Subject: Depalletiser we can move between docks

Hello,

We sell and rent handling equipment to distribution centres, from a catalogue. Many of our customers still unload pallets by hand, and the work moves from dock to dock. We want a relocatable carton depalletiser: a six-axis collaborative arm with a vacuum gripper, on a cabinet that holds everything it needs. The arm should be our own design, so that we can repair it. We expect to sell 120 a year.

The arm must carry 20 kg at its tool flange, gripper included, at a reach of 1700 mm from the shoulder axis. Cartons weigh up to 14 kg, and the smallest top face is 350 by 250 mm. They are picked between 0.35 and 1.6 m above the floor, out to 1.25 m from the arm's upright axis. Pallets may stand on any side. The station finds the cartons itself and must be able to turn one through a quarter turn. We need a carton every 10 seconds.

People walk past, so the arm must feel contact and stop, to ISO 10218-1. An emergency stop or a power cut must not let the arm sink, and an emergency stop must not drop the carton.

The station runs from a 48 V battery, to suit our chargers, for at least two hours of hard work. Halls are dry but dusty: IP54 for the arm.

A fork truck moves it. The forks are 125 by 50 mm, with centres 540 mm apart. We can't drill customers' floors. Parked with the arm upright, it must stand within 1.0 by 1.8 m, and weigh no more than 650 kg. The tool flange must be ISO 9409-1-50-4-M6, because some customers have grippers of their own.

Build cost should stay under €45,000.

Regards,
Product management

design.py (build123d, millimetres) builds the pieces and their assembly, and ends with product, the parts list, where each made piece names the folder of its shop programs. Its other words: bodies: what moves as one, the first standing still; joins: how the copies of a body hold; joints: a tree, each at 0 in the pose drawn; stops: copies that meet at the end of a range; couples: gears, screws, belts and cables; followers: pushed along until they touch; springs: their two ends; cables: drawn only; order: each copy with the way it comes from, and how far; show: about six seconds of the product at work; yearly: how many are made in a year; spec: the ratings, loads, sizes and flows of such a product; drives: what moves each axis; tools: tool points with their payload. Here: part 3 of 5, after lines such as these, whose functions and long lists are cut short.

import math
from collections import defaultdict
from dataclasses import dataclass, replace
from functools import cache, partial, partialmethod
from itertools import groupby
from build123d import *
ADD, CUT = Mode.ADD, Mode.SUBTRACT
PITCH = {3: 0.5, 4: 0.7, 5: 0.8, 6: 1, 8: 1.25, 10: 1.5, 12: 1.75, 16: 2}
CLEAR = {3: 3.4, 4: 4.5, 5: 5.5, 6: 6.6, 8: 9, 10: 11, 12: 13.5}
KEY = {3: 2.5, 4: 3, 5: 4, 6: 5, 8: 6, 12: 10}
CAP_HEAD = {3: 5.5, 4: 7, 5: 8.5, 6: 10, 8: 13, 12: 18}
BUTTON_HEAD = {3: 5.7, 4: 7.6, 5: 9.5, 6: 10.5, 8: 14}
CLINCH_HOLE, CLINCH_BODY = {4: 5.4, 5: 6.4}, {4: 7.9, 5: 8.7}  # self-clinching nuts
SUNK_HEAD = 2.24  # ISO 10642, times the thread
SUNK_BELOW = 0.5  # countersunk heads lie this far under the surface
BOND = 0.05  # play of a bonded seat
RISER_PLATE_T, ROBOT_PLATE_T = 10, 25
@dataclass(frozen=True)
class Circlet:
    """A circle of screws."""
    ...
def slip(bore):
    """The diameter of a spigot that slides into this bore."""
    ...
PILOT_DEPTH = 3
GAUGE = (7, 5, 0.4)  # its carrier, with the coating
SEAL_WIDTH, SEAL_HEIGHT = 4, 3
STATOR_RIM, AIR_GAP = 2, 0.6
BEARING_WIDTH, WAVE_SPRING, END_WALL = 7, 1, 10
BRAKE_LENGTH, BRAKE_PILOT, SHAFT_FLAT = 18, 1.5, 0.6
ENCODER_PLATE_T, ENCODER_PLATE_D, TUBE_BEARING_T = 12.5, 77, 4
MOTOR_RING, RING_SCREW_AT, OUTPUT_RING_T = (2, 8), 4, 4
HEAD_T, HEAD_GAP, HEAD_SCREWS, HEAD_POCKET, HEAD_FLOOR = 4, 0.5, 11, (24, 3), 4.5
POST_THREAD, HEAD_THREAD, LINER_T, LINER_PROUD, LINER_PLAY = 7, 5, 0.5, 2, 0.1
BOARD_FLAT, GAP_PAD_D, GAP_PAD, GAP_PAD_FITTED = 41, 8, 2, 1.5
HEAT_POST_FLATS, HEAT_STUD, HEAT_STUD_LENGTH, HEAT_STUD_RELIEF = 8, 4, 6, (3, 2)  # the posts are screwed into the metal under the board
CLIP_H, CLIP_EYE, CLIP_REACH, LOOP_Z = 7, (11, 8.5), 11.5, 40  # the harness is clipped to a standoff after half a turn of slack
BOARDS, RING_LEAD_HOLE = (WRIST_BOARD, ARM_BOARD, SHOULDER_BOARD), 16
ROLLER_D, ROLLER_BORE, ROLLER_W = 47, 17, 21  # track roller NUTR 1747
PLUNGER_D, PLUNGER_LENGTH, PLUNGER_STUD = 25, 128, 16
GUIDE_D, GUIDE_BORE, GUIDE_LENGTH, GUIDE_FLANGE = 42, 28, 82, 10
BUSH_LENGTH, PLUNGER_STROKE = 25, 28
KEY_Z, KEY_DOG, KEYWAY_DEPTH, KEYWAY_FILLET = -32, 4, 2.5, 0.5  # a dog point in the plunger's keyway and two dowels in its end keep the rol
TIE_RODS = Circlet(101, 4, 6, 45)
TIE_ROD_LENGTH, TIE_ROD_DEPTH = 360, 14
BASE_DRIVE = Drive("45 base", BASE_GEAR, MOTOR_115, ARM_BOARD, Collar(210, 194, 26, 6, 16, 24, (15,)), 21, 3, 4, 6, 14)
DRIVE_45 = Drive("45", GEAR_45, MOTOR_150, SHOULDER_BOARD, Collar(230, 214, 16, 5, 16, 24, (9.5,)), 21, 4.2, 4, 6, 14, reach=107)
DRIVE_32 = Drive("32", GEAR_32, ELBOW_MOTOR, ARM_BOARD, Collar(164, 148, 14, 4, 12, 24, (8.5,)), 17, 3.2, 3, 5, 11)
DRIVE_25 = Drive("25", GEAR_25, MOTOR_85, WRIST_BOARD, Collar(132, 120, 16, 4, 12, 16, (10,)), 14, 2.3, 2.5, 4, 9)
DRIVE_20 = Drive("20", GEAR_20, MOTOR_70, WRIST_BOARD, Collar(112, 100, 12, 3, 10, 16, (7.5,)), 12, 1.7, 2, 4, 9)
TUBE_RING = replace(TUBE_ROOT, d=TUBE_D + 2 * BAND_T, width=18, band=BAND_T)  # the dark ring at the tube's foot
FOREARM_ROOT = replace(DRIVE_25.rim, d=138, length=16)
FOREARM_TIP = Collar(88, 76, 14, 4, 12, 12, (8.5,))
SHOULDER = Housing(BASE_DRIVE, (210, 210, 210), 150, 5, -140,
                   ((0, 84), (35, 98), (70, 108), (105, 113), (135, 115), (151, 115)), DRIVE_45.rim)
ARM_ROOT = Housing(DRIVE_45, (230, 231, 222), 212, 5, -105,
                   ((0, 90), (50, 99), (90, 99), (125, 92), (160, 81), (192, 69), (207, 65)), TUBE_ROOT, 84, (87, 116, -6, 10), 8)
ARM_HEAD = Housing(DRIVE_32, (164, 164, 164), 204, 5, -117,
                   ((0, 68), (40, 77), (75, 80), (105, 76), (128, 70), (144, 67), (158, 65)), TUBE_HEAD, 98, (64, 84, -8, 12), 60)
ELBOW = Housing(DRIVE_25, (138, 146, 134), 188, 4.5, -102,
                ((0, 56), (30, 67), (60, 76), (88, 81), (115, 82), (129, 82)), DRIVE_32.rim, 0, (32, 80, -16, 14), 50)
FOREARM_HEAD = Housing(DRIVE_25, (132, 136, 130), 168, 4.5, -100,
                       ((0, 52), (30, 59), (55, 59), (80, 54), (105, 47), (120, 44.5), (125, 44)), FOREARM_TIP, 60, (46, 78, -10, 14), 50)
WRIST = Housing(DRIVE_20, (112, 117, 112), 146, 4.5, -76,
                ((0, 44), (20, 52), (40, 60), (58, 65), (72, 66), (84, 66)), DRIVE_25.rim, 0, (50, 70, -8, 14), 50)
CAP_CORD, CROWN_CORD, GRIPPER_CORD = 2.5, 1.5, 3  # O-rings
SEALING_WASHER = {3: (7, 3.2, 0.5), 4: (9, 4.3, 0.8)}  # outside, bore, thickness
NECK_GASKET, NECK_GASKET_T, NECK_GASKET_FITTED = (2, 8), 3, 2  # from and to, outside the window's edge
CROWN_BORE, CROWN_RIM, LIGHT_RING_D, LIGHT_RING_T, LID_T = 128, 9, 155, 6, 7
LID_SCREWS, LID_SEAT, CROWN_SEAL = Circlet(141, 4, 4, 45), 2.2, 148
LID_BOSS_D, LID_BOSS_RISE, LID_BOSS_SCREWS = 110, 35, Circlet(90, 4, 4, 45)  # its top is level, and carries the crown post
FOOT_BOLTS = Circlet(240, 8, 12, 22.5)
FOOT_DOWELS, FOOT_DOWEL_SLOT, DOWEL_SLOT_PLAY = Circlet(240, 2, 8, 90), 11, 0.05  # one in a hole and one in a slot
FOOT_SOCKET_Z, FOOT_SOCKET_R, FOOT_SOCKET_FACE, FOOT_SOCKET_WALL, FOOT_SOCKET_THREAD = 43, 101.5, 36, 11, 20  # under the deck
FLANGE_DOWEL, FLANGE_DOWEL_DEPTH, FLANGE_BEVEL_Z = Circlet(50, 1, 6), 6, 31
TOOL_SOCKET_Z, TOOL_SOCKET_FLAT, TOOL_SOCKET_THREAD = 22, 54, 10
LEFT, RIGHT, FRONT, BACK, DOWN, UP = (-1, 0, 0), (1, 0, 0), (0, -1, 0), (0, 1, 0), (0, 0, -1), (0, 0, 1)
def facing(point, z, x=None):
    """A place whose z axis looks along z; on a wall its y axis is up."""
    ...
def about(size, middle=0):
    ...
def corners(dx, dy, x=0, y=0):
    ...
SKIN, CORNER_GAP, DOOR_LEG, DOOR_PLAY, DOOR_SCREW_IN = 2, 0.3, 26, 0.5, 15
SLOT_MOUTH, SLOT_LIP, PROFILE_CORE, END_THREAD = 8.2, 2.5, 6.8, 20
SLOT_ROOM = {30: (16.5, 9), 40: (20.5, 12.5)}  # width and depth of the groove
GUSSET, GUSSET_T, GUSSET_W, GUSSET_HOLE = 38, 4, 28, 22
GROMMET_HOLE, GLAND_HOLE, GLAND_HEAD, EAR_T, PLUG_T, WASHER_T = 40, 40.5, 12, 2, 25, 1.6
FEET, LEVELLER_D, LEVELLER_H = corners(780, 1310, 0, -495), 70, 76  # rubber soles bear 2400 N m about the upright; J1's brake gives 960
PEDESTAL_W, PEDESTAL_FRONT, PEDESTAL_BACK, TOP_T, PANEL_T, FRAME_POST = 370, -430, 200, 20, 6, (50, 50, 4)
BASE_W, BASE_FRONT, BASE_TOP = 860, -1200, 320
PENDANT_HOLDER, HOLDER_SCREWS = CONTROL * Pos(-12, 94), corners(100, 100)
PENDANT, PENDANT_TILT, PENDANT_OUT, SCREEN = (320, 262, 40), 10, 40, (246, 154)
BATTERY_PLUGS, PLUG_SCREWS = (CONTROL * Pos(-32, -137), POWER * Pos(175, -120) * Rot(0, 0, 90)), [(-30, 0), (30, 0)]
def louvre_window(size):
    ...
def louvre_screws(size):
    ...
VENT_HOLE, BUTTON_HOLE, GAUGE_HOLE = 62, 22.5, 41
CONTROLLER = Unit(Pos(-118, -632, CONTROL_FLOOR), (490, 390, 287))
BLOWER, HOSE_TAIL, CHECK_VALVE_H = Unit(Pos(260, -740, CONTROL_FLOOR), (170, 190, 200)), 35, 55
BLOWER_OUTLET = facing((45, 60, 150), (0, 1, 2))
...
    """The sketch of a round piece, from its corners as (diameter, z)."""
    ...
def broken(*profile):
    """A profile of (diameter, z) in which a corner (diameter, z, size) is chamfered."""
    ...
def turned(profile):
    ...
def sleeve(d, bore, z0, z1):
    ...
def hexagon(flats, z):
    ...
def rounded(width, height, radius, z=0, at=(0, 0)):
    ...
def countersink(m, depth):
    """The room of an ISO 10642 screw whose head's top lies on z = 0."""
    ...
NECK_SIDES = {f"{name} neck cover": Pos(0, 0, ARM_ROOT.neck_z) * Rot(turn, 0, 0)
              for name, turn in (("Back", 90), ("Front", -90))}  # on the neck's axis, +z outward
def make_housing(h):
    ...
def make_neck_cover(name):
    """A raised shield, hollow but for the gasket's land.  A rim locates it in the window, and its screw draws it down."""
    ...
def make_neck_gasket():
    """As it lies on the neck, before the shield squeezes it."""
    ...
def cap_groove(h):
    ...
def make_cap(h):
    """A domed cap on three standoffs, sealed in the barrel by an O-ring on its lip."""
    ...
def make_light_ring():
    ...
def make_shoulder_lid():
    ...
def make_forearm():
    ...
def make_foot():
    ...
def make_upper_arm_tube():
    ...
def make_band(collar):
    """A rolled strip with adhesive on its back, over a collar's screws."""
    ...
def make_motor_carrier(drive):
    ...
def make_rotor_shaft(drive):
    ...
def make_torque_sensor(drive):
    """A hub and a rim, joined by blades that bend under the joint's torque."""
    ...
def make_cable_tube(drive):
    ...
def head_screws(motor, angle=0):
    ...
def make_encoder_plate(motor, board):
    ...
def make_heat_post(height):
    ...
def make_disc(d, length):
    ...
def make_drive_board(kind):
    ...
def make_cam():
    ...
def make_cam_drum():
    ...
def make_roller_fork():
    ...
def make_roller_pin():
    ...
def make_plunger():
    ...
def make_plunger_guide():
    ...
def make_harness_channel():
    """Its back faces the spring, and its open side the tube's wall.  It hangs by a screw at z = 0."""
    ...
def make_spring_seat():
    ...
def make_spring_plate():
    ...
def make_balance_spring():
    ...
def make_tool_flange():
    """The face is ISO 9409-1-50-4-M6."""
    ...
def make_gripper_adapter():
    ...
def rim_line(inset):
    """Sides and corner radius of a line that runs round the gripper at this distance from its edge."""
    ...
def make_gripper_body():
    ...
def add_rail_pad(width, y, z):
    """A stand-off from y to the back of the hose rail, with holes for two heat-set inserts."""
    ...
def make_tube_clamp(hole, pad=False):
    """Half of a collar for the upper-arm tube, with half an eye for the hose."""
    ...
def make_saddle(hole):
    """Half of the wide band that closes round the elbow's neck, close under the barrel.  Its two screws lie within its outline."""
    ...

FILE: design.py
def make_elbow_strap():
    """It lies over the elbow's barrel, is screwed to both halves of the saddle, and carries the top of the hose rail."""
    r, (low, high) = ARM_HEAD.barrel[0] / 2 + 0.3, SADDLE_ZS
    with BuildPart() as strap:
        with BuildSketch(Plane.YZ):
            RegularPolygon(SADDLE_D / 2, 8, major_radius=False, rotation=22.5)
            Rectangle(SADDLE_D, -low, align=(Align.CENTER, Align.MAX))
            Circle(r, mode=CUT)
            leg = [(SADDLE_FLAT, low), (SADDLE_FLAT, high + 4), (r, 0)]
            Polygon(*leg, *[(-y, z) for y, z in leg[::-1]], align=None, mode=CUT)
        extrude(amount=STRAP_W / 2, both=True)
        holes([Pos(x, 0, z) * Rot(90, 0, 0) for x, z in STRAP_SCREWS], CLEAR[5], *about(SADDLE_D))
        add_rail_pad(STRAP_W, -SADDLE_D / 2, STRAP_PAD_Z)
    return strap.part


def make_hose_guide():
    """Sits on top of the rail; both legs of the hose run through its eyes."""
    y, eye = HOSE_Y - RAIL_Y, HOSE_D + 10
    ring = turned(broken((eye, -10, 3), (eye + 16, -10, 2), (eye + 16, 14, 1), (eye, 14, 3)))
    with BuildPart() as guide:
        extrude(outline([(-20, 20), (-20, -20), (-HOSE_SPAN / 2, y + 30), (-HOSE_SPAN / 2, y - 10),
                         (HOSE_SPAN / 2, y - 10), (HOSE_SPAN / 2, y + 30), (20, -20), (20, 20)]), 14)
        with Locations(*[(x, y) for x in about(HOSE_SPAN)]):
            rod(eye + 10, 0, 14, CUT)
            add(ring)
        for side in (-1, 1):  # keys in the rail's slots
            block((side * 13, side * 20), about(SLOT_MOUTH - 0.5), (-6, 0))
        rod(CLEAR[8], 0, 14, CUT)
    return guide.part


def make_pulley_slide():
    inner, face = 20 + SLIDE_PLAY, HOSE_Y - RAIL_Y + PULLEY_W / 2
    with BuildPart() as slide:
        extrude(rounded(56, 44, 5, -SLIDE_LENGTH / 2, (0, -8)), SLIDE_LENGTH)
        block(about(2 * inner), (-inner, 20), about(SLIDE_LENGTH), CUT)
        for side in (-1, 1):  # tongues in the rail's side slots
            block((side * 15, side * inner), about(SLOT_MOUTH - 2 * SLIDE_PLAY), about(SLIDE_LENGTH))
        with Locations(facing((0, face, 0), FRONT)):
            rod(32, 0, -18)
            rod(9, 0, -16, CUT)
    return slide.part


def make_hose_pulley():
    half, r, hub = PULLEY_W / 2 - PULLEY_SHIM[1], PULLEY_D / 2, PULLEY_HUB / 2
    seat, floor = (PULLEY_BEARING[1] - PULLEY_GRIP) / 2, half - PULLEY_BEARING[2]
    bore = [(seat + 0.4, half), (seat, half - 0.4), (seat, floor), (seat - 1.5, floor)]
    with BuildPart() as pulley:
        with BuildSketch(Plane.XZ):
            with BuildLine():
                Polyline((r, half - 5), (r, half), (46, half), (44, 4), (hub + 1, 4), (hub, half), *bore, *[(x, -z) for x, z in bore[::-1]], (hub, -half),
                         (hub + 1, -2), (47.5, -2), (49, half - 3), (62.5, half - 3), (62.5, -half), (r, -half), (r, 5 - half))
                ThreePointArc((r, 5 - half), (PULLEY_ROOT / 2, 0), (r, half - 5))
            make_face()
        revolve(axis=Axis.Z)
        with BuildSketch() as windows:
            with PolarLocations(32, 6):
                RegularPolygon(17, 3, rotation=180)
            fillet(windows.vertices(), 4)
        extrude(amount=5, both=True, mode=CUT)
    return pulley.part


# ================================================================ cabinet, riser and masts

def make_sheet(sheet):
    """A laser-cut plate, or a pan that is folded from one."""
    t, by_size = sheet.t, defaultdict(list)
    for place, size, sunk, _ in sheet.holes():
        by_size[size, sunk].append(place)
    with BuildPart() as part:
        if sheet.legs:
            block(*sheet.floor(), (0, t))
        else:
            with BuildSketch() as blank:
                Polygon(*(sheet.shape if isinstance(sheet.shape, list) else corners(*sheet.shape)), align=None)
                if sheet.corner:
                    fillet(blank.vertices(), sheet.corner)
            extrude(amount=t)
        for angle, out, leg, bend, wall in sheet.flanges():
            with BuildSketch(Plane(Rot(0, 0, angle) * Pos(out - 2 * t, bend[1], 2 * t) * Rot(90, 0, 0))):
                Circle(2 * t)
                Circle(t, mode=CUT)
                Rectangle(2 * t, 2 * t, align=(Align.MIN, Align.MAX), mode=Mode.INTERSECT)
            extrude(amount=bend[1] - bend[0])
            rows = sheet.wall_rows(leg, wall)
            with BuildSketch(Plane(Rot(0, 0, angle) * Plane.YZ.offset(out - t).location)):
                Polygon(*[(ys[1], z) for z, ys in rows], *[(ys[0], z) for z, ys in rows[::-1]], align=None)
            extrude(amount=t)
        for (size, sunk), places in by_size.items():
            with Locations(*places):
                if sunk:
                    with Locations((0, 0, -SUNK_BELOW / 2)):
                        add(countersink(sunk, t), mode=CUT)
                elif isinstance(size, tuple):
                    add(window(*size, t), mode=CUT)
                else:
                    rod(size, 0, -t, CUT)
    return part.part


def window(width, height, t):
    with BuildPart() as cutter:
        extrude(rounded(width, height, 2, -t), t)
    return cutter.part


def profile_section(size, plain=False):
    """Corners of the slotted outline, and of its voids."""
    (room, depth), half = SLOT_ROOM[size], size / 2
    floor, turns = half - depth, ((1, 0), (0, 1), (-1, 0), (0, -1))
    groove = [(half, SLOT_MOUTH / 2), (half - SLOT_LIP, SLOT_MOUTH / 2), (half - SLOT_LIP, room / 2), (room / 2 + 2.25, room / 2), (floor, floor - 2.25)]
    slot = [*[(x, -y) for x, y in groove], *groove[::-1]]
    sides = [[(half, 1.5 - half), *slot * (not plain or s >= 0), (half, half - 1.5)] for _, s in turns]
    edge = [(x * c - y * s, x * s + y * c) for (c, s), side in zip(turns, sides) for x, y in side]
    return edge, [corners(5, 5, x, y) for x, y in corners(30, 30)] * (size == 40) + [[(y, -x) for x, y in slot[-3:1:-1]]] * plain

def make_profile(profile):
    edge, voids = profile_section(profile.size, profile.plain)
    spare = profile.size * bool(profile.mitre)
    with BuildPart() as part:
        with BuildSketch(Plane.XY.offset(-spare)):
            Polygon(*edge, align=None)
            Circle(PROFILE_CORE / 2, mode=CUT)
            for void in voids:
                Polygon(*void, align=None, mode=CUT)
        extrude(amount=profile.length + 2 * spare)
        if profile.mitre:
            split(bisect_by=Plane(Rot(0, -profile.mitre, 0)))
            split(bisect_by=Plane(Pos(0, 0, profile.length) * Rot(0, profile.mitre, 0)), keep=Keep.BOTTOM)
        for end in profile.tapped:
            rod(8, *about(2 * END_THREAD, end * profile.length), CUT)
        for z, d in profile.cross:
            holes([Pos(0, 0, z) * Rot(90, 0, 0)], d, *about(profile.size))
        for z in profile.sunk:
            with Locations(Pos(0, 0, z) * Rot(90, 0, 0)):
                rod(CLEAR[4], *about(profile.size), CUT)
                rod(CAP_HEAD[4] + 1, profile.size / 2, profile.size / 2 - SLOT_LIP, CUT)
    return part.part


def make_steel_tube(section, length):
    width, height, wall = section
    with BuildPart() as tube:
        extrude(rounded(width, height, 2 * wall), length)
        extrude(rounded(width - 2 * wall, height - 2 * wall, wall), length, mode=CUT)
    return tube.part


FORK_TUBE_LENGTH = PEDESTAL_BACK - BASE_FRONT - 10


def make_camera_bar(length, cross):
    """A square bar along z, with cross holes along x."""
    with BuildPart() as bar:
        block(about(BAR), about(BAR), (0, length))
        for z in cross:
            holes([Pos(0, 0, z) * Rot(0, 90, 0)], CLEAR[6], *about(BAR))
    return bar.part


CAMERA_BARS = {"Camera beam": (BAR_REACH, BAR_SCREWS), "Camera upright": (BAR_RISE, ()), "Camera nose": (BAR_NOSE, (NOSE_SCREW,))}
ROBOT_PLATE_BORE = 180


def make_robot_plate():
    with BuildPart() as plate:
        revolve(half_section(broken((ROBOT_PLATE_BORE, 0), (ROBOT_PLATE_D, 0), (ROBOT_PLATE_D, ROBOT_PLATE_T, 1), (ROBOT_PLATE_BORE, ROBOT_PLATE_T))), Axis.Z)
        holes(FOOT_BOLTS.points, CLEAR[FOOT_BOLTS.screw], 0, ROBOT_PLATE_T)
        holes(FOOT_DOWELS.points, FOOT_DOWELS.screw, 0, ROBOT_PLATE_T)
    return plate.part


def make_crown_plate():
    sink = countersink(8, CROWN_PLATE_T)
    with BuildPart() as plate:
        rod(LID_BOSS_D, 0, CROWN_PLATE_T)
        holes(LID_BOSS_SCREWS.points, CLEAR[LID_BOSS_SCREWS.screw], 0, CROWN_PLATE_T)
        with Locations(CROWN_POST_SCREW * Pos(0, 0, -SUNK_BELOW / 2)):
            add(sink, mode=CUT)
    return plate.part


# ================================================================ bought parts

def make_screw(standard, m, length):
    tip = [(0, -length), (0.8 * m, -length), (m, 0.1 * m - length)]
    if standard == "ISO4762":
        top, key, head = m, KEY[m], [(m, 0), (CAP_HEAD[m], 0), (CAP_HEAD[m], 0.9 * m), (0.9 * CAP_HEAD[m], m)]
    elif standard == "ISO7380":
        top, key, head = 0.55 * m, 0.62 * m, [(m, 0), (BUTTON_HEAD[m], 0), (0.9 * BUTTON_HEAD[m], 0.22 * m), (0.8 * m, 0.55 * m)]
    else:
        top, key, head = 0, 0.62 * m, [(m, (1 - SUNK_HEAD) * m / 2), (SUNK_HEAD * m, 0)]
    with BuildPart() as screw:
        revolve(half_section([*tip, *head, (0, top)]), Axis.Z)
        extrude(hexagon(key, top), -0.45 * m, mode=CUT)
    return screw.part


def make_tapping_screw(d, length):
    with BuildPart() as screw:
        revolve(half_section([(0, -length), (0.2 * d, -length), (d, 0.8 * d - length), (d, 0), (1.9 * d, 0), (1.9 * d, 0.48 * d),
                              (1.27 * d, 0.83 * d), (0, 0.83 * d)]), Axis.Z)
        with PolarLocations(0, 2, angular_range=180):
            block(about(d), about(0.2 * d), (0.4 * d, d), CUT)
    return screw.part


NUTS = {6: (10, 5.2), 16: (24, 8), 22: (27, 5), 40: (48, 5)}  # across flats, height


def make_nut(m, height=0):
    with BuildPart() as nut:
        extrude(hexagon(NUTS[m][0], 0), height or NUTS[m][1])
        rod(m, 0, height or NUTS[m][1], CUT)
    return nut.part


def make_levelling_foot():
    with BuildPart() as foot:
        revolve(half_section([(0, 0), (LEVELLER_D, 0), (LEVELLER_D, 8), (30, 17), (16, 17), (16, LEVELLER_H), (0, LEVELLER_H)]), Axis.Z)
        extrude(hexagon(17, 17), 8)
    return foot.part


def make_lock_nut():
    with BuildPart() as nut:
        add([make_nut(6), turned([(6, NUTS[6][1]), (9.4, NUTS[6][1]), (8, 7), (6, 7)])])
    return nut.part


def make_set_screw(m, length, dog=0):
    """A flat point, or a dog point of that length."""
    tip = [(KEY_DOG, -length), (KEY_DOG, dog - length), (m, dog - length)] if dog else [(0.76 * m, -length), (m, 0.12 * m - length)]
    with BuildPart() as screw:
        revolve(half_section([(0, -length), *tip, (m, 0), (0, 0)]), Axis.Z)
        extrude(hexagon(m / 2, 0), -0.6 * m, mode=CUT)
    return screw.part


def make_earth_stud():
    return turned([(0, 0), (14, 0), (14, STUD_FLANGE), (6, STUD_FLANGE), (6, STUD_LENGTH), (0, STUD_LENGTH)])


def make_ring_terminal():
    with BuildPart() as terminal:
        rod(12, 0, TERMINAL_T)
        block((0, 12), about(4), (0, TERMINAL_T))
        with Locations(facing((0, 0, 2), RIGHT)):
            rod(4.9, 11, TERMINAL_LENGTH)
        rod(6.4, 0, TERMINAL_T, CUT)
    return terminal.part


def make_pin(d, length):
    return turned(broken((0, 0), (d, 0, d / 10), (d, length, d / 10), (0, length)))


def make_tie_rod():
    return turned(broken((0, 0), (TIE_RODS.screw, 0), (TIE_RODS.screw, -TIE_ROD_LENGTH, 0.6), (0, -TIE_ROD_LENGTH)))


def make_standoff(length):
    with BuildPart() as standoff:
        extrude(hexagon(5.5, 0), length)
        rod(3, 0, -6)
        rod(3, length, length - 6, CUT)
    return standoff.part


def make_slot_nut():
    with BuildPart() as nut:
        extrude(outline([(-4.5, -4), (4.5, -4), (6.5, -2), (6.5, 0), (3.9, 0), (3.9, 1.5), (-3.9, 1.5), (-3.9, 0), (-6.5, 0), (-6.5, -2)], Plane.YZ), 8, both=True)
        rod(6, -4, 1.5, CUT)
    return nut.part


def make_gusset():
    with BuildPart() as gusset:
        extrude(outline([(0, 0), (GUSSET, 0), (GUSSET, GUSSET_T), (GUSSET_T, GUSSET), (0, GUSSET)], Plane.XZ), GUSSET_W / 2, both=True)
        block((GUSSET_T, GUSSET), about(GUSSET_W - 6), (GUSSET_T, GUSSET), CUT)
        holes([Pos(GUSSET_HOLE, 0), Pos(0, 0, GUSSET_HOLE) * Rot(0, 90, 0)], CLEAR[6], 0, GUSSET_T)
    return gusset.part


def make_reducer_housing(g):
    s, body = -g.nose, g.body - 0.03
    with BuildPart() as case:
        revolve(half_section(broken((g.shaft + 0.9, g.input_z + 0.4), (g.input + 0.9, g.input_z + 0.4), (g.input + 0.9, s - g.depth),
                                    (body, s - g.depth, 0.8), (body, s), (g.flange, s), (g.flange, s + g.flange_t), (body, s + g.flange_t),
                                    (body, -4, 0.8), (g.output + 0.2, -4), (g.output + 0.2, s + 2), (g.shaft + 0.9, s + 2))), Axis.Z)
        holes(g.fixing.points, CLEAR[g.fixing.screw], s, s + g.flange_t)
    return case.part


def make_reducer_output(g):
    with BuildPart() as output:
        revolve(half_section(broken((g.shaft + 0.9, 2.1 - g.nose), (g.output, 2.1 - g.nose), (g.output, 0, 0.5), (g.pilot, 0, 0.5),
                                    (g.pilot, -PILOT_DEPTH), (g.shaft + 0.9, -PILOT_DEPTH))), Axis.Z)
        holes(g.out.points, g.out.screw, 0, -2 * g.out.screw - 2)
    return output.part


def make_wave_generator(g):
    step, end = g.input_z, g.input - 0.02
    with BuildPart() as shaft:
        revolve(half_section(broken((g.bore, -g.length), (end, -g.length, 0.5), (end, step), (g.shaft, step),
                                    (g.shaft, -PILOT_DEPTH - 1), (g.bore, -PILOT_DEPTH - 1))), Axis.Z)
        holes(g.drive.points, g.drive.screw, -g.length, 8 - g.length)
    return shaft.part


def fill_slots(m, mode):
    with PolarLocations(0, m.slots):
        block((m.gap_d / 2 + 2, m.d / 2 - 4), about(4), (0, -m.stack), mode)


def make_stator(m):
    with BuildPart() as stack:
        revolve(half_section(broken((m.gap_d, 0), (m.d, 0), (m.d, -m.stack, 0.5), (m.gap_d, -m.stack))), Axis.Z)
        with PolarLocations(m.gap_d / 2, m.slots):
            block(about(2.4), about(1.2), (0, -m.stack), CUT)
        fill_slots(m, CUT)
    return stack.part


def make_windings(m):
    outer, inner = m.d - 2 * STATOR_RIM - 2, m.gap_d + 2.6
    with BuildPart() as windings:
        for z, way in ((0, 1), (-m.stack, -1)):
            end = z + way * m.winding
            revolve(half_section(broken((inner, z), (outer, z), (outer, end, 1.5), (inner, end, 1.5))), Axis.Z)
            with PolarLocations((outer + inner) / 4, m.slots, 180 / m.slots):
                block(about(outer - inner), about(1.2), (z + way, end), CUT)
        fill_slots(m, ADD)
    return windings.part


def make_rotor(m):
    d = m.gap_d - 2 * AIR_GAP
    with BuildPart() as rotor:
        revolve(half_section(broken((m.bore, 1, 0.5), (d, 1), (d, -m.stack - 1), (m.bore, -m.stack - 1))), Axis.Z)
        with PolarLocations(d / 2, m.slots + 2):
            block(about(4), about(0.5), (1, -m.stack - 1), CUT)
    return rotor.part


def make_bearing_ring(bore, d, width, outer):
    seat, race, ball, edge = d if outer else bore, bore + (d - bore) / 3 + 0.1 * outer, (d - bore) / 3.5, width / 20
    track = [(race + rise, width * z) for rise, z in ((0, 0.75), (ball, 0.6), (ball, 0.4), (0, 0.25))]
    return turned(broken((race, 0), (seat, 0, edge), (seat, width, edge), (race, width), *track))


def make_slewing_ring(outer):
    """The turning ring stands 1 mm above the fixed one, and its collar runs in that one's groove; the sliding elements are left off"""
    play = 0.1 * outer
    track = [(SLEWING_TRACK + play + rise, z) for rise, z in ((0, 5 - play / 2), (6, 5 - play / 2), (6, 11 + play / 2), (0, 11 + play / 2))]
    (low, high), rim = ((0, SLEWING_H - 1), SLEWING_D) if outer else ((1, SLEWING_H), SLEWING_BORE)
    with BuildPart() as ring:
        revolve(half_section([(rim, high), (rim, low), (SLEWING_TRACK + play, low), *track, (SLEWING_TRACK + play, high)]), Axis.Z)
        if outer:
            holes(SLEWING_FIXED.points, SLEWING_FIXED.screw, 0, SLEWING_THREAD)
        else:
            holes(SLEWING_TURNING.points, SLEWING_TURNING.screw, SLEWING_H, SLEWING_H - SLEWING_THREAD)
    return ring.part


def make_brake_body(m):
    """Flange, armature and coil body, on three sleeves."""
    with BuildPart() as body:
        for z0, z1 in ((0, -2), (-5.2, -BRAKE_LENGTH)):
            rod(m.brake_d, z0, z1)
        add(sleeve(m.brake_d, m.brake_d - 2, -7.5, -8), mode=CUT)
        with Locations(*m.brake.points):
            rod(m.brake.screw + 3, -2, -5.2)
        rod(m.journal + 8, 0, -BRAKE_LENGTH, CUT)
        holes(m.brake.points, CLEAR[m.brake.screw], 0, -BRAKE_LENGTH)
    return body.part


def make_brake_disc(m):
    with BuildPart() as disc:
        rod(m.brake.pcd - m.brake.screw - 5, -2.1, -5.1)
        rod(m.journal + 6, -0.5, -10)
        with BuildSketch():
            Circle(m.journal / 2)
            Rectangle(m.journal, m.journal - 2 * SHAFT_FLAT + BOND, mode=Mode.INTERSECT)
        extrude(amount=-10, mode=CUT)
    return disc.part


def make_read_head(m):
    with BuildPart() as head:
        block((m.ring / 2 + HEAD_GAP, m.ring / 2 + 10), about(HEAD_SCREWS + 7), (0, -HEAD_T))
        holes(head_screws(m), CLEAR[3], 0, -HEAD_T)
    return head.part


def ring_screw(r):
    return facing((0, r, -RING_SCREW_AT), BACK)


def make_motor_ring(m):
    with BuildPart() as ring:
        add(sleeve(m.ring, m.journal, -MOTOR_RING[1], -MOTOR_RING[0]))
        holes([ring_screw(0)], 3, 0, m.ring / 2)
    return ring.part


def make_output_ring(m):
    """Its hub lies against the bearing's inner ring."""
    bore, hub = m.tube.seat, m.tube.seat + 1.8
    return turned([(bore, 0), (hub, 0), (hub, -0.8), (m.ring, -0.8), (m.ring, -OUTPUT_RING_T), (bore, -OUTPUT_RING_T)])


def make_shaft_nut(tube):
    d, height = tube.nut[2:4]
    with BuildPart() as nut:
        revolve(half_section(broken((tube.seat, 0), (d, 0, 1), (d, height, 0.5), (tube.seat, height))), Axis.Z)
        with PolarLocations(d / 2, 4):
            block(about(4), about(4), (0, height), CUT)
    return nut.part


def make_harness_clip():
    with BuildPart() as clip:
        rod(9, 0, CLIP_H)
        block((0, CLIP_REACH - CLIP_EYE[1] / 2), about(5), (2, CLIP_H))
        with Locations(facing((CLIP_REACH, 0, CLIP_EYE[0] / 2), FRONT)):
            rod(CLIP_EYE[0], *about(6))
            rod(CLIP_EYE[1], *about(6), CUT)
        extrude(hexagon(5.5, 0), CLIP_H, mode=CUT)
    return clip.part


def make_lip_seal(rim):
    d, shaft = rim.bore + 2 * SEAL_HEIGHT, slip(rim.bore)
    return turned([(d, 0), (d, -SEAL_WIDTH), (d - 2.4, -SEAL_WIDTH), (d - 2.4, -1.2), (shaft + 1.6, -3), (shaft, -2.6), (shaft + 2, 0)])


def make_o_ring(bore, cord):
    with BuildPart() as ring:
        Torus((bore + cord) / 2, cord / 2)
    return ring.part


def make_gripper_o_ring():
    """As it lies in its groove."""
    groove = rounded(*rim_line(RIM_SEAL_IN)).wire()
    with BuildPart() as ring:
        with BuildSketch(Plane(groove @ 0, z_dir=groove % 0)):
            Circle(GRIPPER_CORD / 2)
        sweep(path=groove)
    return ring.part


def make_strain_gauge():
    with BuildPart() as gauge:
        block(about(GAUGE[0]), about(GAUGE[1]), (0, GAUGE[2]))
    return gauge.part


def make_guiding_buttons():
    with BuildPart() as pad:
        rod(42, 0, 2)
        with PolarLocations(13, 5):
            rod(10, 2, 3.5)
    return pad.part


def make_roller_ring(outer):
    if outer:
        return turned(broken((30.1, -9.5), (ROLLER_D, -9.5, 0.6), (ROLLER_D, 9.5, 0.6), (30.1, 9.5)))
    return turned([(ROLLER_BORE, -ROLLER_W / 2), (34, -ROLLER_W / 2), (34, -9.6), (30, -9.6), (30, 9.6), (34, 9.6), (34, ROLLER_W / 2), (ROLLER_BORE, ROLLER_W / 2)])


def make_fitting(thread, depth, flats, head, body, length, bore=0):
    """A socket, sensor or valve: thread under z = 0, hexagon, round body."""
    with BuildPart() as fitting:
        rod(thread, 0, -depth)
        extrude(hexagon(flats, 0), head)
        rod(body, head, length)
        if bore:
            rod(bore, -depth, length, CUT)
    return fitting.part


def make_hose_swivel():
    """The hexagon that screws into the gripper."""
    with BuildPart() as swivel:
        rod(G1[0], 0, -GRIPPER_FLOOR)
        extrude(hexagon(SWIVEL_FLATS, 0), SWIVEL_H)
        rod(SWIVEL_BORE, -GRIPPER_FLOOR, SWIVEL_FLOOR, CUT)
        rod(HOSE_BORE, SWIVEL_FLOOR, SWIVEL_H, CUT)
        rod(SWIVEL_RACE_D, *SWIVEL_RACE_ZS, CUT)
    return swivel.part


def make_hose_tail():
    with BuildPart() as tail:
        rod(HOSE_BORE - SWIVEL_PLAY, SWIVEL_FLOOR + SWIVEL_PLAY, SWIVEL_TIP)
        rod(SWIVEL_RACE_D - SWIVEL_PLAY, SWIVEL_RACE_ZS[0] + SWIVEL_PLAY, SWIVEL_RACE_ZS[1] - SWIVEL_PLAY)
        rod(SWIVEL_FLATS - 1, SWIVEL_H + 1, SWIVEL_H + 4)  # keeps the hose's cuff off the hexagon
        rod(SWIVEL_BORE, 0, SWIVEL_TIP, CUT)
    return tail.part


def make_cup_fitting():
    with BuildPart() as fitting:
        add(make_fitting(G14[0], 9.5, 17, 6, 12, 15, 6))
        revolve(half_section([(6, 15), (12, 15), (17, 16.3), (15, 18), (6, 18)]), Axis.Z)
    return fitting.part


def make_flow_valve():
    with BuildPart() as valve:
        add(make_fitting(G14[0], 9.5, 17, 12, 17, FLOW_VALVE_H, 6))
        rod(G14[0], FLOW_VALVE_H - 11, FLOW_VALVE_H, CUT)
    return valve.part


def make_suction_cup():
    outside = [(18.4, 6), (18.4, 15), (55.2, 24.6), (55.2, 26.7), (32.8, 36.3), (60, 49)]
    return turned(outside + [(d - 6.4, z) for d, z in outside[::-1]])


def make_shoulder_screw():
    with BuildPart() as screw:
        revolve(half_section([(0, -13), (8, -13), (8, 0), (PULLEY_PIN, 0), (PULLEY_PIN, PULLEY_W), (16, PULLEY_W), (16, PULLEY_W + 7), (0, PULLEY_W + 7)]), Axis.Z)
        extrude(hexagon(5, PULLEY_W + 7), -4, mode=CUT)
    return screw.part


def make_buffer():
    return turned(broken((0, -8), (6, -8), (6, 0), (BUFFER_D, 0), (BUFFER_D, 9, 1), (0, 9)))


def make_retractor():
    with BuildPart() as reel:
        with Locations(*RETRACTOR_SCREWS):
            add(turned(broken((0, 0), (46, 0), (46, -70), (50, -72), (50, -130, 3), (0, -130))))
        block(about(54), about(34), (0, -126))
        holes(RETRACTOR_SCREWS, 6, 0, -12)
    return reel.part


def make_hose_holder():
    with BuildPart() as holder:
        with Locations(Pos(0, 0, HOLDER_OUT) * Rot(90, 0, 0)):
            rod(HOSE_D + 14, *about(22))
        block(about(40), about(22), (0, 20))
        block(about(72), about(22), about(10, HOLDER_OUT))
        holes([Pos(0, 0, HOLDER_OUT) * Rot(90, 0, 0)], HOSE_D + 1, *about(22))
        rod(12, 4, 70, CUT)
        rod(CLEAR[6], 0, 4, CUT)
    return holder.part


def make_hose_coupling():
    barrel = turned(broken((HOSE_D + 1, -32), (HOSE_D + 9, -32, 2), (HOSE_D + 9, 32, 2), (HOSE_D + 1, 32)))
    with BuildPart() as coupling:
        add(Pos(0, 0, HOLDER_OUT) * Rot(90, 0, 0) * barrel)
        rod(16, 0, 11)
        rod(6, 0, 9, CUT)
    return coupling.part


def make_grommet(d, grip):
    return turned([(d - 6, 2), (d + 6, 2), (d + 6, 0), (d, 0), (d, -grip), (d + 3, -grip), (d, -grip - 2), (d - 6, -grip - 2)])


def make_gland(d, count, r):
    with BuildPart() as gland:
        revolve(half_section(broken((0, 4), (34, 4), (34, -12), (40, -12), (40, 0), (52, 0), (52, GLAND_HEAD, 2), (0, GLAND_HEAD))), Axis.Z)
        holes(Circlet(2 * r, count, d).points, d + 0.2, 0, GLAND_HEAD)
    return gland.part


def make_clinch_nut(m):
    return turned([(m, -0.9), (CLINCH_HOLE[m], -0.9), (CLINCH_HOLE[m], 0), (CLINCH_BODY[m], 0), (CLINCH_BODY[m], 2), (m, 2)])


def make_vent():
    with BuildPart() as vent:
        skirt = [(VENT_HOLE - 0.3, 0), (VENT_HOLE - 0.3, -SKIN - 0.1), (VENT_HOLE + 0.9, -SKIN - 0.1), (VENT_HOLE - 1, -7), (VENT_HOLE - 1, -10)]
        revolve(half_section([(0, 6), (64, 6), (72, 3), (72, 0), *skirt, (VENT_HOLE - 3, -10), (VENT_HOLE - 3, 3), (0, 3)]), Axis.Z)
        for y, width in ((0, 52), (9, 48), (-9, 48), (18, 36), (-18, 36)):
            block(about(width), about(4, y), (3, 6), CUT)
    return vent.part


def make_filter_fan(size):
    window, slats = louvre_window(size)[0], size // 15
    with BuildPart() as fan:
        extrude(rounded(size, size, 4), 4)
        extrude(rounded(window - 2, window - 2, 4), -38)
        rod(window - 8, 4, -38, CUT)
        rod(44, -10, -38)
        block(about(window - 6), about(6), (-34, -38))
        for k in range(slats):
            y = window * (k / slats - 0.5)
            extrude(outline([(y + 9, 4), (y + 12, 4), (y + 2, 14), (y, 14)], Plane.YZ), window / 2, both=True)
        for x in about(window + 1):
            block(about(3, x), about(window + 2), (4, 14))
        holes(louvre_screws(size), CLEAR[4], 0, 4)
    return fan.part


def make_panel_part(d, height, face, thread, depth):
    """A button, gauge or socket: bezel and face in front of the door, threaded body through it."""
    return turned(broken((0, -depth), (thread, -depth), (thread, 0), (d, 0), (d, height, 1), (d - 6, height), (d - 6, face), (0, face)))


def make_main_switch():
    with BuildPart() as switch:
        add(make_panel_part(62, 12, 16, 22, 45))
        extrude(rounded(52, 12, 4, 16), 18)
    return switch.part


def make_battery_plug():
    with BuildPart() as plug:
        extrude(rounded(120, 52, 3), PLUG_T)
        for x in (-52, -46, 0, 46, 52):
            block(about(2, x), about(52), about(2, PLUG_T), CUT)
        holes(PLUG_SCREWS, CLEAR[5], 0, PLUG_T)
    return plug.part


PENDANT_BACK = Pos(0, 0, PENDANT_OUT) * Rot(-PENDANT_TILT, 0, 0)
SCREEN_AT, STOP_AT = (-4, -14), (112, 98)


def make_pendant():
    """The pendant in its wall holder."""
    width, height, depth = PENDANT
    with BuildPart() as case:
        extrude(rounded(width, height, 26), depth)
        fillet(case.edges().filter_by(Plane.XY), 8)
        extrude(rounded(SCREEN[0] + 3, SCREEN[1] + 3, 3.5, depth, SCREEN_AT), -2, mode=CUT)
        extrude(rounded(width + 24, 60, 10, 6), 24)
    with BuildPart() as pendant:
        add(PENDANT_BACK * case.part)
        extrude(rounded(130, 130, 8), PENDANT_OUT + 14)
        holes(HOLDER_SCREWS, 6, 0, 14)
    return pendant.part


def make_pendant_screen():
    with BuildPart() as screen:
        extrude(rounded(*SCREEN, 2, PENDANT[2] - 2, SCREEN_AT), 1.5)
    return screen.part


def make_stop_button():
    return turned(broken((0, 0), (24, 0), (24, 10), (38, 12), (38, 22, 4), (0, 22)))


def cut_fins(size, count):
    width, height, depth = size
    with GridLocations(width / (count + 2), 0, count, 1):
        block(about(width / (count + 2) / 2), about(0.7 * height), (depth - 6, depth), CUT)


def make_wall_unit(unit):
    """A finned case with a mounting ear at the top and at the bottom."""
    width, height, depth = unit.size
    with BuildPart() as case:
        extrude(rounded(width, height, 4), depth)
        block(about(width - 10), about(height + 38), (0, EAR_T))
        cut_fins(unit.size, max(2, min(int(width // 22), 10)))
        holes(unit.ears, 7.5, 0, EAR_T)
    return case.part


def make_controller():
    with BuildPart() as case:
        extrude(rounded(*CONTROLLER.size[:2], 12), CONTROLLER.size[2])
        with GridLocations(30, 0, 12, 1):
            block(about(12), about(6, -CONTROLLER.size[1] / 2), (60, 220), CUT)
        holes(CONTROLLER.points, 6, 0, 14)
    return case.part


def make_vacuum_blower():
    """Draws through the filter under its top, and blows out through the tail on its side."""
    width, length, height = BLOWER.size
    with BuildPart() as blower:
        extrude(rounded(width, length, 6), 16)
        revolve(half_section(broken((0, 16), (146, 16), (146, 150, 6), (110, 150), (110, height, 6), (0, height))), Axis.Z)
        with Locations(BLOWER_OUTLET):
            rod(HOSE_BORE, -60, HOSE_TAIL)
            rod(26, -56, HOSE_TAIL, CUT)
        rod(G1[0], height - 14, height, CUT)
        rod(26, 90, height, CUT)
        holes(BLOWER.points, 6, 0, 14)
    return blower.part


def make_silencer():
    """Its thread and hose tail reach through the wall."""
    return turned(broken((26, -12 - HOSE_TAIL), (HOSE_BORE, -12 - HOSE_TAIL), (HOSE_BORE, -12), (40, -12), (40, 0), (60, 0), (60, 85, 3), (26, 85)))


def make_chopper():
    with BuildPart() as case:
        extrude(rounded(*CHOPPER.size[:2], 4), CHOPPER.size[2])
        cut_fins(CHOPPER.size, 10)
        holes(CHOPPER.points, 6, 0, 14)
    return case.part


VALVE_TAIL, VALVE_PORT = 45, facing((0, VALVE.size[1] / 2 + HOSE_TAIL, 32), BACK)


def make_vacuum_valve():
    with BuildPart() as valve:
        extrude(rounded(*VALVE.size[:2], 5), 60)
        rod(44, 60, VALVE.size[2])
        rod(HOSE_BORE, 0, -VALVE_TAIL)
        with Locations(VALVE_PORT):
            rod(HOSE_BORE, 0, -HOSE_TAIL)
        rod(26, 46, -VALVE_TAIL, CUT)
        holes([VALVE_PORT], 25, 0, -VALVE_PORT.position.Y)
        holes(VALVE.points, 6, 0, 14)
    return valve.part


DOME_HEAD = Pos(0, -80, 126) * Rot(90, 0, 0)


def make_dome_camera_body():
    with BuildPart() as body:
        extrude(outline([(-55, 0), (55, 0), (52, 70), (-20, 182), (-80, 182), (-80, 70), (-55, 40)], Plane.YZ), 52, both=True)
        fillet(body.edges().filter_by(lambda e: e.center().Z > 1 and e.center().Y > -79), 8)
        block(about(16), about(110), (0, 8), CUT)
        holes(DOME_SCREWS, 6, 0, 12)
        for side in (-1, 1):  # aerials
            with Locations(Pos(side * 55, -40, 130) * Rot(-125, 0, 0)):
                rod(10, -6, 165)
    return body.part


def make_dome_camera_head():
    with BuildPart() as head:
        revolve(half_section(broken((0, 0), (100, 0), (100, 72, 12), (0, 72))), Axis.Z)
        block(about(66), about(110), (22, 72), CUT)
        with Locations((0, 0, 48)):
            Sphere(43)
    return head.part


def make_depth_camera():
    with BuildPart() as camera:
        rod(18, 0, 11)
        with BuildSketch(Plane.XZ):
            with Locations((0, 22.5)):
                SlotOverall(90, 25)
        extrude(amount=12.5, both=True)
        holes([Pos(x, 12.5, 22.5) * Rot(90, 0, 0) for x in (-30, -10, 12, 30)], 11, 0, 1)
        rod(6, 0, 12, CUT)
    return camera.part


def make_sensor_box(width, height, depth):
    """A small case with one sunk screw through its middle, and a window in its -y side."""
    with BuildPart() as case:
        extrude(rounded(width, height, 4), depth)
        rod(CLEAR[6], 0, 4, CUT)
        rod(12, 4, depth, CUT)
        holes([facing((0, -height / 2, depth / 2), FRONT)], 16, 0, -1.5)
    return case.part


def make_rear_camera():
    with BuildPart() as camera:
        block(about(124), (-12, 95), (0, 4))
        block(about(120), (15, 95), (4, 82))
        with GridLocations(13, 0, 8, 1):
            block(about(6), (15, 95), (72, 82), CUT)
        block(about(84), (93, 95), (16, 60), CUT)
        holes([(x, 0) for x in BRACKET_XS], CLEAR[6], 0, 4)
    return camera.part


# ================================================================ list of pieces

PIECES, MAKERS = {}, {}


def made(name, stock, maker, *sizes, **more):
    material, finish = stock
    PIECES[name] = {"folder": name.lower().replace(" ", "_").replace("-", "_"), "material": material, "finish": finish, **more}
    MAKERS[name] = partial(maker, *sizes)
    return name


def bought(name, sold_as, maker, *sizes, **more):
    PIECES[name] = {"bought": sold_as, **more}
    MAKERS[name] = partial(maker, *sizes)
    return name


def of(material, finish, grams):
    return {"material": material, "finish": finish, "grams": round(grams, 2)}


def threads(points, d, z0, z1, pitch=None, male=False):
    return [{"male": male, "d": d, "pitch": pitch or PITCH[d], "from": [x, y, z0], "to": [x, y, z1]} for x, y in points]


def stud(d, pitch, depth):
    return threads([(0, 0)], d, 0, -depth, pitch, True)


CAP, BUTTON, SUNK = "ISO4762", "ISO7380", "ISO10642"
LOCKED = ", thread lock"  # a polyamide patch to DIN 267-28, which harms no plastic and can be undone


def dowel(d, length):
    return bought(f"Dowel {d}x{length}", f"ISO2338 {d}x{length}", make_pin, d, length)


def standoff(length):
    return bought(f"Standoff {length}", f"brass hexagon spacer M3 x {length}, male and female", make_standoff, length,
                  **of("brass", "nickel", 0.22 * length), threads=stud(3, PITCH[3], 6) + threads([(0, 0)], 3, length, length - 6))


def screw(standard, m, length, lock):
    kind = {CAP: "Cap screw", BUTTON: "Button screw", SUNK: "Countersunk screw"}[standard]
    return bought(f"{kind} M{m}x{length}{lock}", f"{standard} M{m}x{length}", make_screw, standard, m, length)


ARM_PAINT, WHITE_PAINT, BLACK_PAINT, BLACK, BRIGHT = "#46505f paint", "#e4e6e6 paint", "#1b1c1e paint", "black plastic", "aluminium"
CASTING, COVER = ("aluminium A356", ARM_PAINT), ("PA12", ARM_PAINT)
LIGHT_ALLOY, LIGHT_SHEET, EXTRUSION = ("aluminium 6061-T6", BRIGHT), ("aluminium 5052-H32", BRIGHT), ("aluminium 6063-T6", BRIGHT)
FRAME_STEEL, BOX_STEEL = ("mild steel S235", BLACK_PAINT), ("steel DC01", BLACK_PAINT)
SHAFT_STEEL, FILAMENT = ("steel C45", "blackened steel"), ("PETG", BLACK)

HOUSINGS = {"Shoulder": SHOULDER, "Arm root": ARM_ROOT, "Arm head": ARM_HEAD, "Elbow": ELBOW, "Forearm head": FOREARM_HEAD, "Wrist": WRIST}
BANDS = {"Base band": (BASE_DRIVE.rim, WHITE_PAINT), "Shoulder band": (DRIVE_45.rim, BRIGHT), "Elbow band": (DRIVE_32.rim, BRIGHT),
         "Forearm band": (FOREARM_ROOT, ARM_PAINT), "Forearm tip band": (FOREARM_TIP, ARM_PAINT),
         "Wrist band": (DRIVE_25.rim, BRIGHT), "Flange band": (DRIVE_20.rim, BRIGHT), "Tube band": (TUBE_RING, BLACK_PAINT)}
FRAME_SHEETS = {"Floor plate": FLOOR_PLATE, "Top plate": TOP_PLATE, "Front panel": FRONT_PANEL, "Back panel": BACK_PANEL,
                "Left panel": LEFT_PANEL, "Right panel": RIGHT_PANEL}

BOX_SHEETS = {"Control hood": CONTROL_HOOD, "Control tray": CONTROL_TRAY, "Control door": CONTROL_DOOR, "Cable hook": CABLE_HOOK,
              "Power box": POWER_BOX, "Power door": POWER_DOOR, "Power grille": POWER_GRILLE, "Vision box": VISION_BOX,
              "Vision door": VISION_DOOR, "Battery box": BATTERY_BOX, "Battery lid": BATTERY_LID, "Hatch cover": HATCH_COVER}
LIGHT_PLATES = {"Riser plate": RISER_PLATE, "Deck": DECK, "Turntable": TURNTABLE, "Mast bridge": BRIDGE, "Hose plate": HOSE_PLATE, "Camera plate": CAMERA_PLATE,
                "Strut link": STRUT_LINK, "Rail foot": RAIL_FOOT, "Cup plate": CUP_PLATE, "Hand bracket": HAND_BRACKET}
SHEETS = FRAME_SHEETS | BOX_SHEETS | LIGHT_PLATES
PROFILES = {"Riser post": RISER_POST, "Mast": MAST, "Camera post": CAMERA_POST, "Tray side": TRAY_SIDE, "Tray end": TRAY_END,
            "Bracket post": BRACKET_POST, "Bracket bar": BRACKET_BAR, "Bracket arm": BRACKET_ARM, "Bracket strut": BRACKET_STRUT,
            "Crown post": CROWN_POST, "Hose post": HOSE_POST, "Hose rail": HOSE_RAIL}


def list_links():
    for name, h in HOUSINGS.items():
        made(f"{name} housing", CASTING, make_housing, h)
        if h.cap:
            made(f"{name} cap", COVER, make_cap, h)
            bought(f"{name} O-ring", f"ORING {cap_groove(h):g}x{CAP_CORD}", make_o_ring, cap_groove(h), CAP_CORD)
    for name, (collar, finish) in BANDS.items():
        made(name, (LIGHT_SHEET[0], finish), make_band, collar, flexible=True)
    made("Foot", (CASTING[0], WHITE_PAINT), make_foot)
    made("Forearm", CASTING, make_forearm)
    made("Upper-arm tube", LIGHT_ALLOY, make_upper_arm_tube)
    made("Shoulder lid", COVER, make_shoulder_lid)
    for name in NECK_SIDES:
        made(name, COVER, make_neck_cover, name)
    bought("Neck gasket", f"sealing tape {NECK_GASKET[1] - NECK_GASKET[0]} x {NECK_GASKET_T}, closed-cell EPDM foam, self-adhesive", make_neck_gasket,
           **of("EPDM foam", "black rubber", 0.6))
    made("Light ring", ("acrylic", "#f4eeee plastic"), make_light_ring)
    bought("Crown O-ring", f"ORING {CROWN_SEAL}x{CROWN_CORD}", make_o_ring, CROWN_SEAL, CROWN_CORD)
    for m, (d, bore, t) in SEALING_WASHER.items():
        bought(f"Sealing washer M{m}", f"NYLON M{m}", sleeve, d, bore, 0, t)
    made("Tool flange", LIGHT_ALLOY, make_tool_flange)
    for kind in BOARDS:
        made(kind.name, ("FR4", "green"), make_drive_board, kind)
        made(f"Heat post {kind.lift}", LIGHT_ALLOY, make_heat_post, kind.lift - GAP_PAD_FITTED,
             threads=threads([(0, 0)], HEAT_STUD, -HEAT_STUD_RELIEF[1], -HEAT_STUD_LENGTH, male=True))
    bought("Thermal pad", f"thermal pad {GAP_PAD_D} x {GAP_PAD}, soft silicone, 6 W/mK, insulating, self-adhesive", make_disc, GAP_PAD_D, GAP_PAD,
           **of("silicone", "#8a8f99 plastic", 0.4))
    bought("Harness clip", "nylon cable clip for a bundle of 8, to push on a hexagon spacer of 5.5", make_harness_clip, **of("PA6", "white plastic", 0.6))
    bought(f"Ring screw{LOCKED}", "ISO4026 M3x4", make_set_screw, 3, 4)
    bought("Status lamp strip", "flexible RGB LED strip 24 V 2 W, self-adhesive", sleeve, CROWN_BORE - 4, CROWN_BORE - 7, 0.5, LIGHT_RING_T - 0.5,
           **of("polyimide", "white plastic", 4))
    bought("Guiding buttons", "membrane keypad, five keys, 3.3 V, self-adhesive", make_guiding_buttons, **of("PET", BLACK, 6))
    bought("Base socket", "round panel socket M20, 48 V 40 A, with field bus and two stop lines, and its plug", make_fitting, FOOT_SOCKET_THREAD, 12, 30, 5, 28, 58,
           **of("brass", "nickel", 140), threads=stud(FOOT_SOCKET_THREAD, 1.5, 12))
    bought("Tool socket", "M8 panel socket, 8 pins, 24 V 3 A, M10 x 1 rear thread", make_fitting, TOOL_SOCKET_THREAD, 7, 12, 2, 8, 9,
           **of("brass", "nickel", 8), threads=stud(TOOL_SOCKET_THREAD, 1, 7))
    for name, d, length in (("Foot dowel", FOOT_DOWELS.screw, ROBOT_PLATE_T + 10), ("Flange dowel", FLANGE_DOWEL.screw, ADAPTER_DOWEL)):
        bought(name, f"ISO2338 {d}x{length}", make_pin, d, length)


def list_drive(drive):
    g, m, tube = drive.gear, drive.motor, drive.motor.tube
    made(f"Motor carrier {drive.name}", LIGHT_ALLOY, make_motor_carrier, drive)
    made(f"Rotor shaft {drive.name}", SHAFT_STEEL, make_rotor_shaft, drive)
    made(f"Torque sensor {drive.name}", ("alloy steel 42CrMo4", "blackened steel"), make_torque_sensor, drive)
    made(f"Cable tube {drive.name}", LIGHT_ALLOY, make_cable_tube, drive)
    made(f"Encoder plate {m.journal}", LIGHT_ALLOY, make_encoder_plate, m, drive.plate_board)
    reducer = f"strain wave reducer, high-torque hollow unit {g.size}, {g.ratio} to 1, {g.torques[0]} N m at 2000 rpm, {g.torques[1]} N m lasting, bore {g.bore}"
    bought(f"Reducer housing {drive.name}", reducer, make_reducer_housing, g, **of("steel", "blackened steel", g.grams[0]))
    bought(f"Reducer output {drive.name}", reducer, make_reducer_output, g, **of("bearing steel", "ground steel", g.grams[1]),
           threads=threads(g.out.points, g.out.screw, 0, -2 * g.out.screw - 2))
    bought(f"Wave generator {drive.name}", reducer, make_wave_generator, g, **of("bearing steel", "ground steel", g.grams[2]),
           threads=threads(g.drive.points, g.drive.screw, -g.length, 8 - g.length))
    motor = f"frameless servo motor {m.d} x {m.stack}, bore {m.bore}, 48 V, {m.torques[0]} N m, {m.constant} N m/A"
    bought(f"Motor stator {m.d}", motor, make_stator, m, **of("laminated silicon steel", "steel", m.grams[0]))
    bought(f"Motor windings {m.d}", motor, make_windings, m, **of("copper, potted", "copper", m.grams[1]))
    bought(f"Motor rotor {m.d}", motor, make_rotor, m, **of("steel ring with neodymium magnets", "nickel", m.grams[2]))
    brake = f"spring-applied brake {m.brake_torque} N m, 24 V, bore {m.journal}, {m.brake_d} x {BRAKE_LENGTH}, flange"
    bought(f"Brake body {m.journal}", brake, make_brake_body, m, **of("mild steel S235", "zinc steel", 0.85 * m.grams[3]))
    bought(f"Brake disc {m.journal}", brake, make_brake_disc, m, **of("steel hub, disc with linings", "black linings", 0.15 * m.grams[3]))
    for name, number, sizes, kn, grams in (("Bearing", 6800 + m.journal // 5, (m.journal, m.bearing, BEARING_WIDTH), m.bearing_kn, 0.85 * m.journal),
                                           ("Tube bearing", tube.bearing[0], (tube.seat, tube.bearing[1], TUBE_BEARING_T), tube.bearing[2], 0.25 * tube.seat)):
        sold_as = "deep groove ball bearing {}-2Z, {} x {} x {}, {} kN".format(number, *sizes, kn)
        for ring, outer, share in (("outer", True, 0.6), ("inner", False, 0.4)):
            bought(f"{name} {ring} ring {sizes[0]}", sold_as, make_bearing_ring, *sizes, outer, **of("bearing steel", "ground steel", share * grams))
    bought(f"Wave spring {m.journal}", f"wave spring washer {m.bearing - 0.4} x {m.bearing - 5} x 0.3, 60 N", sleeve, m.bearing - 0.4, m.bearing - 5,
           0, WAVE_SPRING, **of("spring steel", "bright steel", 1), flexible=True)
    bought(f"Motor encoder ring {m.journal}", f"magnetic encoder ring {m.ring} on a set-screw hub, bore {m.journal}, absolute 20 bit", make_motor_ring, m,
           **of("stainless steel", "blackened steel", 0.55 * m.ring),
           threads=[{"male": False, "d": 3, "pitch": PITCH[3], "from": [0, m.ring / 2, -RING_SCREW_AT], "to": [0, m.journal / 2, -RING_SCREW_AT]}])
    bought(f"Output encoder ring {m.journal}", f"magnetic encoder ring {m.ring}, bore {tube.seat}, absolute 20 bit", make_output_ring, m,
           **of("stainless steel", "blackened steel", 0.5 * m.ring))
    bought(f"Encoder head {m.journal}", f"encoder read head for a ring of {m.ring}, absolute 20 bit, counts turns without a supply, SPI, 3.3 V",
           make_read_head, m, **of("FR4", "green plastic", 3))
    number, pitch, _, height, grams = tube.nut
    bought(f"Tube nut {tube.seat}{LOCKED}", f"shaft nut KM{number}, M{tube.seat} x {pitch}", make_shaft_nut, tube,
           **of("mild steel", "steel", grams), threads=threads([(0, 0)], tube.seat, 0, height, pitch))
    low, high = drive.liner_ends
    bought(f"Tube liner {drive.name}", f"nylon sleeving {tube.bore} x {LINER_T}, {high - low:.0f} long",
           sleeve, tube.bore - LINER_PLAY, tube.bore - LINER_PLAY - 2 * LINER_T, low, high, **of("PA12", "white plastic", tube.bore * (high - low) / 600))
    bought(f"Lip seal {drive.name}", f"rotary lip seal {drive.rim.bore} x {drive.rim.bore + 2 * SEAL_HEIGHT} x {SEAL_WIDTH}, NBR", make_lip_seal, drive.rim,
           **of("rubber NBR", "black rubber", drive.rim.bore / 25))


def list_compensator():
    made("Cam", ("case-hardening steel 16MnCr5", "ground steel"), make_cam)
    made("Cam drum", ("aluminium 7075-T6", BRIGHT), make_cam_drum)
    made("Roller fork", SHAFT_STEEL, make_roller_fork)
    made("Roller pin", ("bearing steel 100Cr6", "ground steel"), make_roller_pin)
    made("Plunger", ("steel C45", "ground steel"), make_plunger)
    made("Plunger guide", ("aluminium 7075-T6", BRIGHT), make_plunger_guide)
    made("Spring seat", ("aluminium 7075-T6", BRIGHT), make_spring_seat)
    made("Spring plate", ("aluminium 7075-T6", BRIGHT), make_spring_plate)
    made("Harness channel", EXTRUSION, make_harness_channel)
    made("Balance spring", ("spring steel", "blackened steel"), make_balance_spring)
    for name, outer in (("outer", True), ("inner", False)):
        bought(f"Roller {name} ring", "track roller bearing NUTR 1747, 17 x 47 x 21", make_roller_ring, outer, **of("bearing steel", "ground steel", 110))
    bought("Plunger bush", f"wrapped composite bush {PLUNGER_D} x {GUIDE_BORE} x {BUSH_LENGTH}", sleeve, GUIDE_BORE, PLUNGER_D, 0, BUSH_LENGTH,
           **of("mild steel strip with sintered bronze and PTFE lining", "tin-plated steel", 23))
    bought(f"Pin screw{LOCKED}", "ISO4026 M3x6", make_set_screw, 3, 6)
    bought(f"Key screw{LOCKED}", "set screw with dog point, ISO 4028, M6 x 10", make_set_screw, 6, 10, 3.2, **of("alloy steel", "blackened steel", 1.4),
           threads=stud(6, PITCH[6], 6.8))
    bought("Tie rod", f"ROD M{TIE_RODS.screw}x{TIE_ROD_LENGTH}", make_tie_rod)


def list_gripper_and_hose_guide():
    made("Gripper adapter", LIGHT_ALLOY, make_gripper_adapter)
    made("Gripper body", LIGHT_ALLOY, make_gripper_body)
    bought("Gripper O-ring", f"O-ring, NBR, cord {GRIPPER_CORD}, bore 270", make_gripper_o_ring, **of("rubber NBR", "black rubber", 7.5))
    cup = "bellows suction cup 60 mm for cartons, silicone, on a G1/4 fitting, 95 N at 0.6 bar"
    bought("Cup fitting", cup, make_cup_fitting, **of("brass", "nickel", 30.5), threads=stud(*G14, 9.5))
    bought("Suction cup", cup, make_suction_cup, **of("silicone", "#2c62b0 plastic", 18.6), flexible=True)
    bought("Flow valve", "vacuum flow valve G1/4 male and female, shuts on an uncovered cup and then leaks 0.4 m3/h", make_flow_valve,
           **of("aluminium", BRIGHT, 11), threads=stud(*G14, 9.5) + threads([(0, 0)], G14[0], FLOW_VALVE_H, FLOW_VALVE_H - 11, G14[1]))
    bought("Hand camera", "stereo depth camera with wireless LAN, 24 V 5 W", make_depth_camera, **of("aluminium", BRIGHT, 110), threads=threads([(0, 0)], 6, 0, 12))
    swivel = "swivel hose tail G1 male for a vacuum hose of 32 bore, with ball race and lip seal, turns without end"
    bought("Hose swivel", swivel, make_hose_swivel, **of("aluminium", BRIGHT, 50), threads=stud(*G1, GRIPPER_FLOOR))
    bought("Hose tail", swivel, make_hose_tail, **of("aluminium", BRIGHT, 48))
    bought("Vacuum sensor", "vacuum sensor G1/8, 0 to -1 bar, 24 V", make_fitting, G18[0], 7.5, 14, 5, 16, 36, **of("brass", BLACK, 20), threads=stud(*G18, 7.5))
    bought("Bonded seal", "bonded seal M6, 6.7 x 11 x 1, nitrile, 400 bar", sleeve, 11, 6.7, 0, 1, **of("mild steel", "zinc steel", 0.4))
    made("Tube clamp front", FILAMENT, make_tube_clamp, CLEAR[5])
    made("Tube clamp back", FILAMENT, make_tube_clamp, CLAMP_PILOT)
    made("Rail clamp", FILAMENT, make_tube_clamp, CLEAR[5], True)
    made("Saddle front", FILAMENT, make_saddle, CLEAR[5])
    made("Saddle back", FILAMENT, make_saddle, CLAMP_PILOT)
    made("Elbow strap", FILAMENT, make_elbow_strap)
    for name, sizes in (("Clamp screw", CLAMP_SCREW), ("Strap screw", STRAP_SCREW)):
        bought(name, "TAPPING {}x{}".format(*sizes), make_tapping_screw, *sizes)
    made("Hose guide", FILAMENT, make_hose_guide)
    made("Pulley slide", ("PA12", BLACK), make_pulley_slide)
    made("Hose pulley", ("PA12", "white plastic"), make_hose_pulley)
    for ring, outer, grams in (("outer", True, 3.2), ("inner", False, 2.3)):
        bought(f"Pulley bearing {ring} ring", "deep groove ball bearing 6800-2RS, {} x {} x {}, 0.8 kN".format(*PULLEY_BEARING),
               make_bearing_ring, *PULLEY_BEARING, outer, **of("bearing steel", "ground steel", grams))
    bought("Pulley shim", "shim ring {} x {} x {}".format(PULLEY_PIN, *PULLEY_SHIM), sleeve, PULLEY_SHIM[0], PULLEY_PIN + 0.1, 0, PULLEY_SHIM[1],
           **of("stainless steel", "steel", 0.2))
    bought(f"Pulley screw{LOCKED}", f"shoulder screw ISO 7379 {PULLEY_PIN} x {PULLEY_W}, M8", make_shoulder_screw, **of("alloy steel", "steel", 38), threads=stud(8, PITCH[8], 13))
    bought("Slide buffer", "rubber buffer 20 x 9 with a stud M6 x 8", make_buffer, **of("steel with a rubber pad", "black rubber", 6), threads=stud(6, 1, 8))
    bought("Hose retractor", "twin spring retractor with a steel cord, 30 N, 0.4 m", make_retractor, **of("ABS", BLACK, 480),
           threads=threads(RETRACTOR_SCREWS, 6, 0, -12))
    bought("Hose holder", "conduit clip for a hose of 42", make_hose_holder, **of("PA6", BLACK, 32))
    bought("Hose coupling", "swivel coupling for a vacuum hose of 32 bore", make_hose_coupling, **of("PP", "#b8302a plastic", 45),
           threads=threads([(0, 0)], 6, 0, 9))
    for m, length in ((4, 8), (8, 12)):
        bought(f"Insert M{m}", f"INSERT M{m}x{length}", sleeve, m + 1, m, 0, -length)


PANEL_THREAD = {22: 1, 40: 1.5}  # pitch
WALL_UNITS = {"Inverter": (INVERTER, "inverter 48 V to 230 V, 3000 W, with breaker and residual-current device", "#2a5fa8 paint", 9500),
              "Fuse box": (FUSE_BOX, "fuse box 58 V with two separate fuses, of 10 A and 40 A, and a minus bar", BLACK, 140),
              "Vision computer": (COMPUTER, "fanless vision computer 24 V 90 W", "dark grey paint", 3400),
              "Safety controller": (SAFETY, "safety controller, two channels, 24 V 6 W", "#e0b820 plastic", 420),
              "Power supply": (SUPPLY, "enclosed converter 48 V to 24 V 14 A", BRIGHT, 900),
              "Contactor": (CONTACTORS[0], "safety contactor 48 V DC 80 A, coil 24 V", "grey plastic", 380),
              "Battery": (CELLS, "LiFePO4 battery 48 V 160 Ah with protection and thermistor", "dark grey paint", 72000),
              "Main fuse": (FUSE, "fuse 80 A 58 V in its holder", BLACK, 160)}
